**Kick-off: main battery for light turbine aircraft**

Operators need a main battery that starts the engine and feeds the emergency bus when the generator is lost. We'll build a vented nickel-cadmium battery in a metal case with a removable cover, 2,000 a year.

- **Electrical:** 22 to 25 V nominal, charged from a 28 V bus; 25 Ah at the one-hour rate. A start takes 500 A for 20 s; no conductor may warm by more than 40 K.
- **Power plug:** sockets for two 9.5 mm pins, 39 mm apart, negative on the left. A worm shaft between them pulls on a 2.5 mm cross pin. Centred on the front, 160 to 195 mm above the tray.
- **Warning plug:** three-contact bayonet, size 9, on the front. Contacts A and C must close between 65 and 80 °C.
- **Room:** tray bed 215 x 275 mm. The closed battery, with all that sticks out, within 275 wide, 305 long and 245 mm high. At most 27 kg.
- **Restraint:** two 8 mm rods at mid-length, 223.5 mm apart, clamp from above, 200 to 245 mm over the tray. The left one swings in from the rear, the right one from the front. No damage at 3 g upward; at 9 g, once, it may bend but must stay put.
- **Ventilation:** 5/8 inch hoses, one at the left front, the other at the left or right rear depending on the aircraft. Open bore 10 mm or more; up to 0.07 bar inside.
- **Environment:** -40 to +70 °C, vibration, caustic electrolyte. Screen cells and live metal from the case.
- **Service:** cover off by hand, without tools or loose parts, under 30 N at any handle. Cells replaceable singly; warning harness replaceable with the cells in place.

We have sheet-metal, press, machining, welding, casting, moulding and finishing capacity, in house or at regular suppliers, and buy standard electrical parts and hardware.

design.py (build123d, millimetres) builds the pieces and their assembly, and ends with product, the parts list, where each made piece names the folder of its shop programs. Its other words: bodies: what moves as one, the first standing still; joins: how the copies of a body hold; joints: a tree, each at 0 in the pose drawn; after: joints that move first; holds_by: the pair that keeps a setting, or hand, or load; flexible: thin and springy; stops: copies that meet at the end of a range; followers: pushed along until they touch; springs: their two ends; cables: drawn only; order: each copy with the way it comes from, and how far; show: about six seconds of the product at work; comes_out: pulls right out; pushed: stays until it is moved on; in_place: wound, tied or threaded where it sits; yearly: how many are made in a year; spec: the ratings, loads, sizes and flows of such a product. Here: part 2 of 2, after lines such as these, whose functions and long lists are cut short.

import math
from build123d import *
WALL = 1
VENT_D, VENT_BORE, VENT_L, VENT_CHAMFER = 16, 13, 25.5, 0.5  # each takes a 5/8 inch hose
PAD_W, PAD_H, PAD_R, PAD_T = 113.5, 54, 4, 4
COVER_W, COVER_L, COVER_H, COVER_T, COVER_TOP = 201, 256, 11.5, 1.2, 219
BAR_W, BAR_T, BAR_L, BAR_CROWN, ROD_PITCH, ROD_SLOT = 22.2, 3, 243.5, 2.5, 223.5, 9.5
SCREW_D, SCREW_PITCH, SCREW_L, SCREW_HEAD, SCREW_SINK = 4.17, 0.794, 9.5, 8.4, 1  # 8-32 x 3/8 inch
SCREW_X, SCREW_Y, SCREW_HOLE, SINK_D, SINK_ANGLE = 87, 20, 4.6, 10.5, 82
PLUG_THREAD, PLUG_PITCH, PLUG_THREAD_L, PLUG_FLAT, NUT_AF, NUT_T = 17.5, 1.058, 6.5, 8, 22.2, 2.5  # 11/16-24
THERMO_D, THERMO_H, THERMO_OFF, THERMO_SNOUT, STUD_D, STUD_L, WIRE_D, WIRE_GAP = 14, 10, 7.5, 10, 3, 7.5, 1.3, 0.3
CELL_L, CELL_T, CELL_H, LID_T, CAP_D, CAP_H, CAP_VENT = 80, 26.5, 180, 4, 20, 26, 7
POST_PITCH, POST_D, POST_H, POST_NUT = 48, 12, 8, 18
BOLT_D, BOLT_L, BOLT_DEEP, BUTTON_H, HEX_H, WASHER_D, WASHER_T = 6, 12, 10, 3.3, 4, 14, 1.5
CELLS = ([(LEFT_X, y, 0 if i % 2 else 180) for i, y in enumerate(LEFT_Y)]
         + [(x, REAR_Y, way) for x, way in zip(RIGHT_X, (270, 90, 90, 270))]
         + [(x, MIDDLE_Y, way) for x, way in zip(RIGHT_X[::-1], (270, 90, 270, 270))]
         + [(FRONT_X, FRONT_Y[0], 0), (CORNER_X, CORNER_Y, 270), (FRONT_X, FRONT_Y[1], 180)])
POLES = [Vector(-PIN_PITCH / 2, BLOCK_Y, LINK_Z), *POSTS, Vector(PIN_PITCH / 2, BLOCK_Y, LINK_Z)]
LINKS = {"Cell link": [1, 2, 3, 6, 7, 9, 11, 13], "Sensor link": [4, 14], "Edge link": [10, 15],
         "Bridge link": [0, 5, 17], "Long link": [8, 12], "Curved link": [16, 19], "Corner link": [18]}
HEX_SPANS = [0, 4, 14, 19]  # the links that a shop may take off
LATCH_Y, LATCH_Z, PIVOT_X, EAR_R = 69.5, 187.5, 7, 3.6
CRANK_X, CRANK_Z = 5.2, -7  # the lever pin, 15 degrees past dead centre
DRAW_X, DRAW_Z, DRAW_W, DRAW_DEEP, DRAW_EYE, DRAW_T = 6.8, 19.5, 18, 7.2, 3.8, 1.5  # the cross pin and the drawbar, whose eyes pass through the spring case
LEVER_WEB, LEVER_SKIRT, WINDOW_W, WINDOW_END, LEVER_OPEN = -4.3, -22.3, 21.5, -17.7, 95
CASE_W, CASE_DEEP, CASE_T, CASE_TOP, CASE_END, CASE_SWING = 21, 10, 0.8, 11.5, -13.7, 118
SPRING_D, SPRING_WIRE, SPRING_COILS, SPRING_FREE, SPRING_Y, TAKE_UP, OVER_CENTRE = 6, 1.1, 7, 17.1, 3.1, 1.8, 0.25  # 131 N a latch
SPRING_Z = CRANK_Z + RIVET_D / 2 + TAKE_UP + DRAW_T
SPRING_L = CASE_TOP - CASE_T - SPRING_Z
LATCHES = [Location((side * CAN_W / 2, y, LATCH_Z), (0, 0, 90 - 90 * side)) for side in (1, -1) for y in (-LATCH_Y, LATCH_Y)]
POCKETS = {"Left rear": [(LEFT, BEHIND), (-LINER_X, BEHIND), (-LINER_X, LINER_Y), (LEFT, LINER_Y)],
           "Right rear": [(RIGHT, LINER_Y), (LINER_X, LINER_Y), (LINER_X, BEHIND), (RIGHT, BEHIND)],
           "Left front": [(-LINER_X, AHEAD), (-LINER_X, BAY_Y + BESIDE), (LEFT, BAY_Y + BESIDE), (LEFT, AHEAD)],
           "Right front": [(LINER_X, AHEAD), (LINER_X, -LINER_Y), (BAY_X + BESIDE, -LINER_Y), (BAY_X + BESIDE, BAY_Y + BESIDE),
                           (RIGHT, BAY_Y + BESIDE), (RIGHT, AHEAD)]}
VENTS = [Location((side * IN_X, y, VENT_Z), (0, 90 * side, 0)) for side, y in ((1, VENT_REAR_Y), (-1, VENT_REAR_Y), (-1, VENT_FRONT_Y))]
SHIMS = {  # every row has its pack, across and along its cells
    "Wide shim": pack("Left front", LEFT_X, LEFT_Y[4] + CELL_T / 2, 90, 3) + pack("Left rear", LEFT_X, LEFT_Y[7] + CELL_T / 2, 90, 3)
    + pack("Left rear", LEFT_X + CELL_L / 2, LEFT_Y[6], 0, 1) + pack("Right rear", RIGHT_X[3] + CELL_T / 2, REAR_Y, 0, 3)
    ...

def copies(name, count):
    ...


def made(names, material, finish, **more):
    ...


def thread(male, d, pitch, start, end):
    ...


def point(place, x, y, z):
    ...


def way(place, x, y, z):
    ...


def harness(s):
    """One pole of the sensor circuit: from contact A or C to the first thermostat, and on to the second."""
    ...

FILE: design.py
STEEL, CELL = "stainless steel 304", "vented nickel-cadmium cell 1.2 V 25 Ah, with vent cap"
CONNECTOR = "MS27468 jam-nut bayonet connector, size 9, 3 contacts, 7.5 A, with panel O-ring"
LINERS = [f"{pocket} {kind}" for kind in ("liner", "floor liner") for pocket in POCKETS] + ["Bay liner"]
LEAVES = {f"{name}-{n}": pocket for name, leaves in SHIMS.items() for n, (pocket, _) in enumerate(leaves, 1)}
COUNT = range(1, len(LATCHES) + 1)

PAIRS = {n: (2 * n - 1, 2 * n) for n in COUNT}
OPEN = {f"{joint} {n}": angle for joint, angle in (("lever", LEVER_OPEN), ("case", CASE_SWING)) for n in COUNT}
ABOVE = {"from": [0, 0, 1], "travel": 230}


def case_angle(lever):
    """The spring case's angle to the lever that keeps the cross pin over the hook."""
    crank = Vector(CRANK_X - PIVOT_X, CRANK_Z).rotate(Axis.Z, lever)
    draw = Vector(DRAW_X - CRANK_X, DRAW_Z - CRANK_Z)
    return round(lever - math.degrees(math.asin((PIVOT_X + crank.X - DRAW_X) / draw.length) + math.atan2(draw.X, draw.Y)), 1)


def latch_steps(n, at):
    out, along = way(at, 1, 0, 0), way(at, 0, 1, 0)
    back = [-v for v in along]
    return [{"group": f"draw {n}", "steps": [
                {"put": [f"Spring case-{n}"]},
                *[{"put": [f"Latch spring-{k}"], "from": [0, 0, -1], "travel": 30} for k in PAIRS[n]],
                {"put": [f"Drawbar-{n}"], "from": [0, 0, -1], "travel": 40},
                {"put": [f"Cross pin-{n}"], "from": back, "travel": 30}]},
            {"group": f"latch {n}", "steps": [
                {"put": [f"Latch base-{n}"]},
                {"put": [f"Latch lever-{n}"], "from": out, "travel": 15},
                {"put": [f"Pivot rivet-{PAIRS[n][0]}"], "from": back, "travel": 8},
                {"put": [f"Pivot rivet-{PAIRS[n][1]}"], "from": along, "travel": 8},
                {"put": [f"@draw {n}"], "from": out, "travel": 15},
                {"put": [f"Lever pin-{n}"], "from": back, "travel": 35}]},
            {"put": [f"@latch {n}"], "from": out, "travel": 20}]


product = {
    "name": "Nickel-cadmium aircraft battery, 24 V 25 Ah",
    "yearly": 2000,
    "pieces": {
        **made(["Front shell", "Rear shell", "Can floor", "Long divider", "Cross divider", "Bay wall", "Front plate", "Vent tube", "Cover",
                "Latch spring", "Lock bush"], STEEL, "stainless steel"),
        **made(["Strike", "Latch base", "Latch lever", "Spring case", "Drawbar"], STEEL, "stainless steel"),
        **made(["Hold-down bar"], "stainless spring steel 301", "stainless steel"),
        **made(["Receptacle pad"], STEEL, "stainless steel",
               threads=[thread(False, SCREW_D, SCREW_PITCH, point(at, 0, 0, 0), point(at, 0, 0, PAD_T)) for at in GridLocations(SCREW_X, SCREW_Y, 2, 2)]),
        **made(["Pivot rivet", "Lever pin", "Cross pin"], STEEL, "stainless steel", set=True),
        **made(["Cover gasket", "Sealing ring"], "rubber EPDM", "black rubber"),  # 45 Shore A
        **made(["Spacer"], "rubber EPDM", "grey rubber"),  # 60 Shore A, a mineral-filled insulating compound
        **made([*LINERS, *SHIMS], "PP", "white plastic", flexible=True),
        **made(["Receptacle body"], "melamine", "dark grey plastic"),  # glass-filled, against tracking and caustic mist
        **made(["Power contact"], "copper", "silver"),
        **made(LINKS, "copper", "nickel"),
        "Cell": {"bought": CELL, "material": "PA6", "finish": "ivory plastic", "grams": 980,
                 "threads": [thread(False, POST_D, 1.5, [0, 0, CELL_H + LID_T], [0, 0, CELL_H - LID_T])]},
        **{name: {"bought": CELL, "material": "nickel-plated copper", "finish": "nickel", "grams": 12,
                  "threads": [thread(False, BOLT_D, 1, [0, 0, 0], [0, 0, -BOLT_DEEP])]} for name in ("Negative post", "Positive post")},
        "Vent cap": {"bought": CELL, "material": "PA6", "finish": "white plastic", "grams": 4,
                     "threads": [thread(True, POST_D, 1.5, [0, 0, LID_T], [0, 0, -LID_T])]},
        "Vent plug": {"bought": "EPDM blanking plug for a 13 mm bore", "material": "rubber EPDM", "finish": "black rubber"},
        "Conical washer": {"bought": "conical spring washer DIN 6796 M6, stainless A2", "material": STEEL, "finish": "stainless steel"},
        "Link screw": {"bought": "tamper-resistant button head screw M6x12, pin hexagon socket, stainless A2", "material": STEEL,
                       "finish": "stainless steel", "threads": [thread(True, BOLT_D, 1, [0, 0, 0], [0, 0, -BOLT_L])]},
        "Hex screw": {"bought": "ISO4017 M6x12", "material": STEEL, "finish": "stainless steel"},
        "Lock nut": {"bought": "ISO10511 M3", "material": STEEL, "finish": "stainless steel"},
        "Lock pin": {"bought": "ISO2338 2.5x16", "material": STEEL, "finish": "stainless steel"},
        "Receptacle screw": {"bought": "flat head screw 8-32 x 3/8, cross recess, with captive lock washer, stainless", "material": STEEL,
                             "finish": "stainless steel", "threads": [thread(True, SCREW_D, SCREW_PITCH, [0, 0, -4], [0, 0, -SCREW_SINK - SCREW_L])]},
        # The connector's O-ring lies undrawn in its flange, and its wires are potted to it and to the thermostats
        "Sensor connector": {"bought": CONNECTOR, "material": "aluminium", "finish": "nickel", "grams": 16,
                             "threads": [thread(True, PLUG_THREAD, PLUG_PITCH, [0, 0, -WALL], [0, 0, PLUG_THREAD_L])]},
        "Jam nut": {"bought": "jam nut 11/16-24", "material": "aluminium", "finish": "nickel",
                    "threads": [thread(False, PLUG_THREAD, PLUG_PITCH, [0, 0, 0], [0, 0, NUT_T])]},
        "Thermostat": {"bought": "stud thermostat M3, closes at 71 C, 28 V 2 A", "material": "epoxy", "finish": "black plastic", "grams": 5,
                       "threads": [thread(True, STUD_D, 0.5, [0, 0, 0], [0, 0, -STUD_L])]},
        "Cable tie": {"bought": "cable tie 2.5 x 100, nylon, 80 N", "material": "pa66", "finish": "natural white nylon", "grams": 0.3, "flexible": True},
    },
    "bodies": {
        "can": ["Front shell-1"],
        "cover": ["Cover-1", "Hold-down bar-1", *copies("Strike", 4), "Cover gasket-1", "Spacer-1"],
        **{f"lever {n}": [f"Latch lever-{n}", f"Lever pin-{n}"] for n in COUNT},
        **{f"case {n}": [f"Spring case-{n}"] for n in COUNT},
        **{f"drawbar {n}": [f"Drawbar-{n}", f"Cross pin-{n}"] for n in COUNT},
    },
    "joins": [
        # TIG seams
        *[[a, b, "weld"] for a, b in (("Front shell-1", "Rear shell-1"), ("Can floor-1", "Front shell-1"), ("Can floor-1", "Rear shell-1"),
                                      ("Vent tube-1", "Front shell-1"), ("Vent tube-2", "Rear shell-1"), ("Vent tube-3", "Rear shell-1"),
                                      ("Long divider-1", "Bay wall-1"), ("Receptacle pad-1", "Front plate-1"))],
        ["Front plate-1", "Front shell-1", "weld"],  # gas-tight all round the opening, so that nothing passes behind the sealing ring
        # spot welds
        *[[a, b, "weld"] for a, b in (("Long divider-1", "Rear shell-1"), ("Hold-down bar-1", "Cover-1"))],
        *[[a, b, "weld"] for a in ("Cross divider-1", "Bay wall-1") for b in ("Front shell-1", "Rear shell-1")],
        *[[f"Latch base-{n}", "Front shell-1" if n < 3 else "Rear shell-1", "weld"] for n in COUNT],
        *[[f"Strike-{n}", "Cover-1", "weld"] for n in COUNT],
        *[[f"Pivot rivet-{k}", f"Latch base-{n}", "stake"] for n in COUNT for k in PAIRS[n]],
        *[[f"Lever pin-{n}", f"Latch lever-{n}", "stake"] for n in COUNT],
        *[[f"Cross pin-{n}", f"Drawbar-{n}", "stake"] for n in COUNT],
        ["Cover gasket-1", "Cover-1", "glue"], ["Spacer-1", "Cover-1", "glue"], ["Vent plug-1", "Vent tube-2", "press"],
        *[["Receptacle body-1", insert, "overmould"] for insert in ("Power contact-1", "Power contact-2", "Lock bush-1", "Lock pin-1")],
        ["Lock pin-1", "Lock bush-1", "press"],
        # liners and shims stand on the floor and are also wedged between cells and walls
        *[[f"{side} front liner-1", "Can floor-1", "rests"] for side in ("Left", "Right")],
        *[[leaf, f"{pocket} floor liner-1", "rests"] for leaf, pocket in LEAVES.items()],
        ["Cable tie-1", "Cell link-1", "tie"], ["Cable tie-2", "Cell link-6", "tie"],
    ],

    "joints": [
        # A hand holds lever and case only while they are open. Shut, the springs hold the lever past dead centre and the hook holds the case
        # The drawbar's range is what the lever works it through; overloaded, it goes about 2 mm further until the springs are solid
        *[joint for n, at in zip(COUNT, LATCHES) for joint in (
            {"name": f"lever {n}", "type": "hinge", "on": "can", "moves": f"lever {n}", "at": point(at, PIVOT_X, 0, 0), "axis": way(at, 0, -1, 0), "range": [0, LEVER_OPEN], "holds_by": "hand"},
            {"name": f"case {n}", "type": "hinge", "on": f"lever {n}", "moves": f"case {n}", "at": point(at, CRANK_X, 0, CRANK_Z), "axis": way(at, 0, 1, 0),
             "range": [0, CASE_SWING], "holds_by": "hand"},
            {"name": f"drawbar {n}", "type": "slide", "on": f"case {n}", "moves": f"drawbar {n}", "at": point(at, DRAW_X, 0, DRAW_Z), "axis": [0, 0, 1], "range": [-TAKE_UP, OVER_CENTRE]})],
        {"name": "cover", "type": "slide", "on": "can", "moves": "cover", "at": [0, 0, COVER_TOP], "axis": [0, 0, 1], "range": [0, 120], "comes_out": True, "holds_by": "hand", "after": OPEN},
    ],
    "followers": [follower for n in COUNT for follower in (
        {"joint": f"case {n}", "between": [f"Drawbar-{n}", "Cover-1"], "pushed": True},
        {"joint": f"drawbar {n}", "between": [f"Cross pin-{n}", f"Strike-{n}"], "toward": -1})],
    "stops": [{"joint": f"lever {n}", "at": angle, "between": [f"{name}-{n}", f"Latch base-{n}"]}
              for n in COUNT for angle, name in ((0, "Lever pin"), (LEVER_OPEN, "Latch lever"))],
    "springs": [{"copy": f"Latch spring-{k}", "from": [f"drawbar {n}", point(at, DRAW_X, s * SPRING_Y, SPRING_Z)],
                 "to": [f"case {n}", point(at, DRAW_X, s * SPRING_Y, SPRING_Z + SPRING_L)]} for n, at in zip(COUNT, LATCHES) for k, s in zip(PAIRS[n], (-1, 1))],
    # The thermostats warn the aircraft, which holds the fuse and contactor; each cell has its own relief valve
    "cables": harness(-1) + harness(1),
    "order": [
        {"put": ["Front shell-1"]},
        {"group": "plate", "steps": [{"put": ["Front plate-1"]}, {"put": ["Receptacle pad-1"], "from": [0, -1, 0], "travel": 10}]},
        {"put": ["@plate"], "from": [0, -1, 0], "travel": 10},
        {"group": "dividers", "steps": [{"put": ["Bay wall-1"]}, {"put": ["Long divider-1"], "from": [0, 1, 0], "travel": 10}, {"put": ["Cross divider-1"], **ABOVE}]},
        {"put": ["@dividers"], **ABOVE},
        {"put": ["Rear shell-1"], "from": [-1, 1, 0], "travel": 30},  # the shells close round the dividers, and the electrodes reach in from both ends
        {"put": ["Can floor-1"], "from": [0, 0, -1], "travel": 10},  # up against the dividers
        {"put": ["Vent tube-1"], "from": [1, 0, 0], "travel": 10},
        {"put": ["Vent tube-2", "Vent tube-3"], "from": [-1, 0, 0], "travel": 10},
        *[step for n, at in zip(COUNT, LATCHES) for step in latch_steps(n, at)],
        {"put": ["Sensor connector-1"], "path": [[0, 30, 0], [0, 0, 140]]},  # the harness and thermostats already hang on it
        {"put": ["Jam nut-1"], "from": [0, -1, 0], "travel": 30},
        *[{"put": [f"{name}-1"], **ABOVE} for name in LINERS],
        *[{"put": [leaf], **ABOVE} for leaf in LEAVES],  # the last cell of each row is pressed in beside them
        *[{"put": [f"{name}-{n}" for name in ("Cell", "Negative post", "Positive post", "Vent cap")], **ABOVE} for n in range(1, len(CELLS) + 1)],
        {"group": "receptacle", "steps": [
            {"put": ["Lock bush-1"]},
            {"put": ["Lock pin-1"], "from": [0, 0, 1], "travel": 15},
            {"put": copies("Power contact", 2), "from": [0, -1, 0], "travel": 50},
            {"put": ["Receptacle body-1"], "from": [0, -1, 0], "travel": 50}]},  # moulded round them, not pushed on
        {"put": ["Sealing ring-1"], "from": [0, -1, 0], "travel": 10},
        {"put": ["@receptacle"], "from": [0, -1, 0], "travel": 40},
        {"put": copies("Receptacle screw", 4), "from": [0, -1, 0], "travel": 15},
        *[step for n in (1, 2) for step in (
            {"group": f"sensor {n}", "steps": [{"put": [f"Sensor link-{n}"]}, {"put": [f"Thermostat-{n}"], "from": [0, 0, 1], "travel": 10},
                                               {"put": [f"Lock nut-{n}"], "from": [0, 0, -1], "travel": 10}]},
            {"put": [f"@sensor {n}"], **ABOVE})],
        {"put": [copy for name, spans in LINKS.items() if name != "Sensor link" for copy in copies(name, len(spans))], **ABOVE},
        {"put": copies("Conical washer", len(POLES)), **ABOVE},
        {"put": copies("Link screw", len(POLES) - 2 * len(HEX_SPANS)) + copies("Hex screw", 2 * len(HEX_SPANS)), **ABOVE},
        {"put": copies("Cable tie", 2), "in_place": "tied"},
        {"put": ["Vent plug-1"], "from": [-1, 0, 0], "travel": 15},
        {"group": "cover", "steps": [
            {"put": ["Cover-1"]},
            {"put": ["Hold-down bar-1", *copies("Strike", 4)], "from": [0, 0, 1], "travel": 25},
            {"put": ["Cover gasket-1", "Spacer-1"], "from": [0, 0, -1], "travel": 25}]},
        {"put": ["@cover"], "from": [0, 0, 1], "travel": 40},  # the latches are swung open for this and shut after it
    ],
    "show": [
        {"move": {f"lever {n}": LEVER_OPEN for n in COUNT}, "seconds": 1},
        {"move": {f"case {n}": CASE_SWING for n in COUNT}, "seconds": 0.6},
        {"move": {"cover": 120}, "seconds": 1.6},
        {"move": {"cover": 0}, "seconds": 1.4},
        *[{"move": {**{f"lever {n}": angle for n in COUNT}, **{f"case {n}": case_angle(angle) for n in COUNT}}, "seconds": 0.5}
          for angle in (LEVER_OPEN, LEVER_OPEN / 2, 0)],
    ],
    "spec": {"volts": 24, "size": [BAR_L + 2 * BAR_CROWN, None, COVER_TOP + BAR_T], "grams": 24500, "celsius": [-40, 70],
             "loads": [{"on": "Hold-down bar-1", "newtons": 350, "way": [0, 0, -1], "at": [s * ROD_PITCH / 2, s * (ROD_SLOT / 2 + 1), COVER_TOP + BAR_T]} for s in (-1, 1)],
             "flows": [{"of": "air", "bar": 0.07, "in": point(VENTS[2], 0, 0, VENT_L - 2), "out": point(VENTS[0], 0, 0, VENT_L - 2), "bore": 10}]},
}
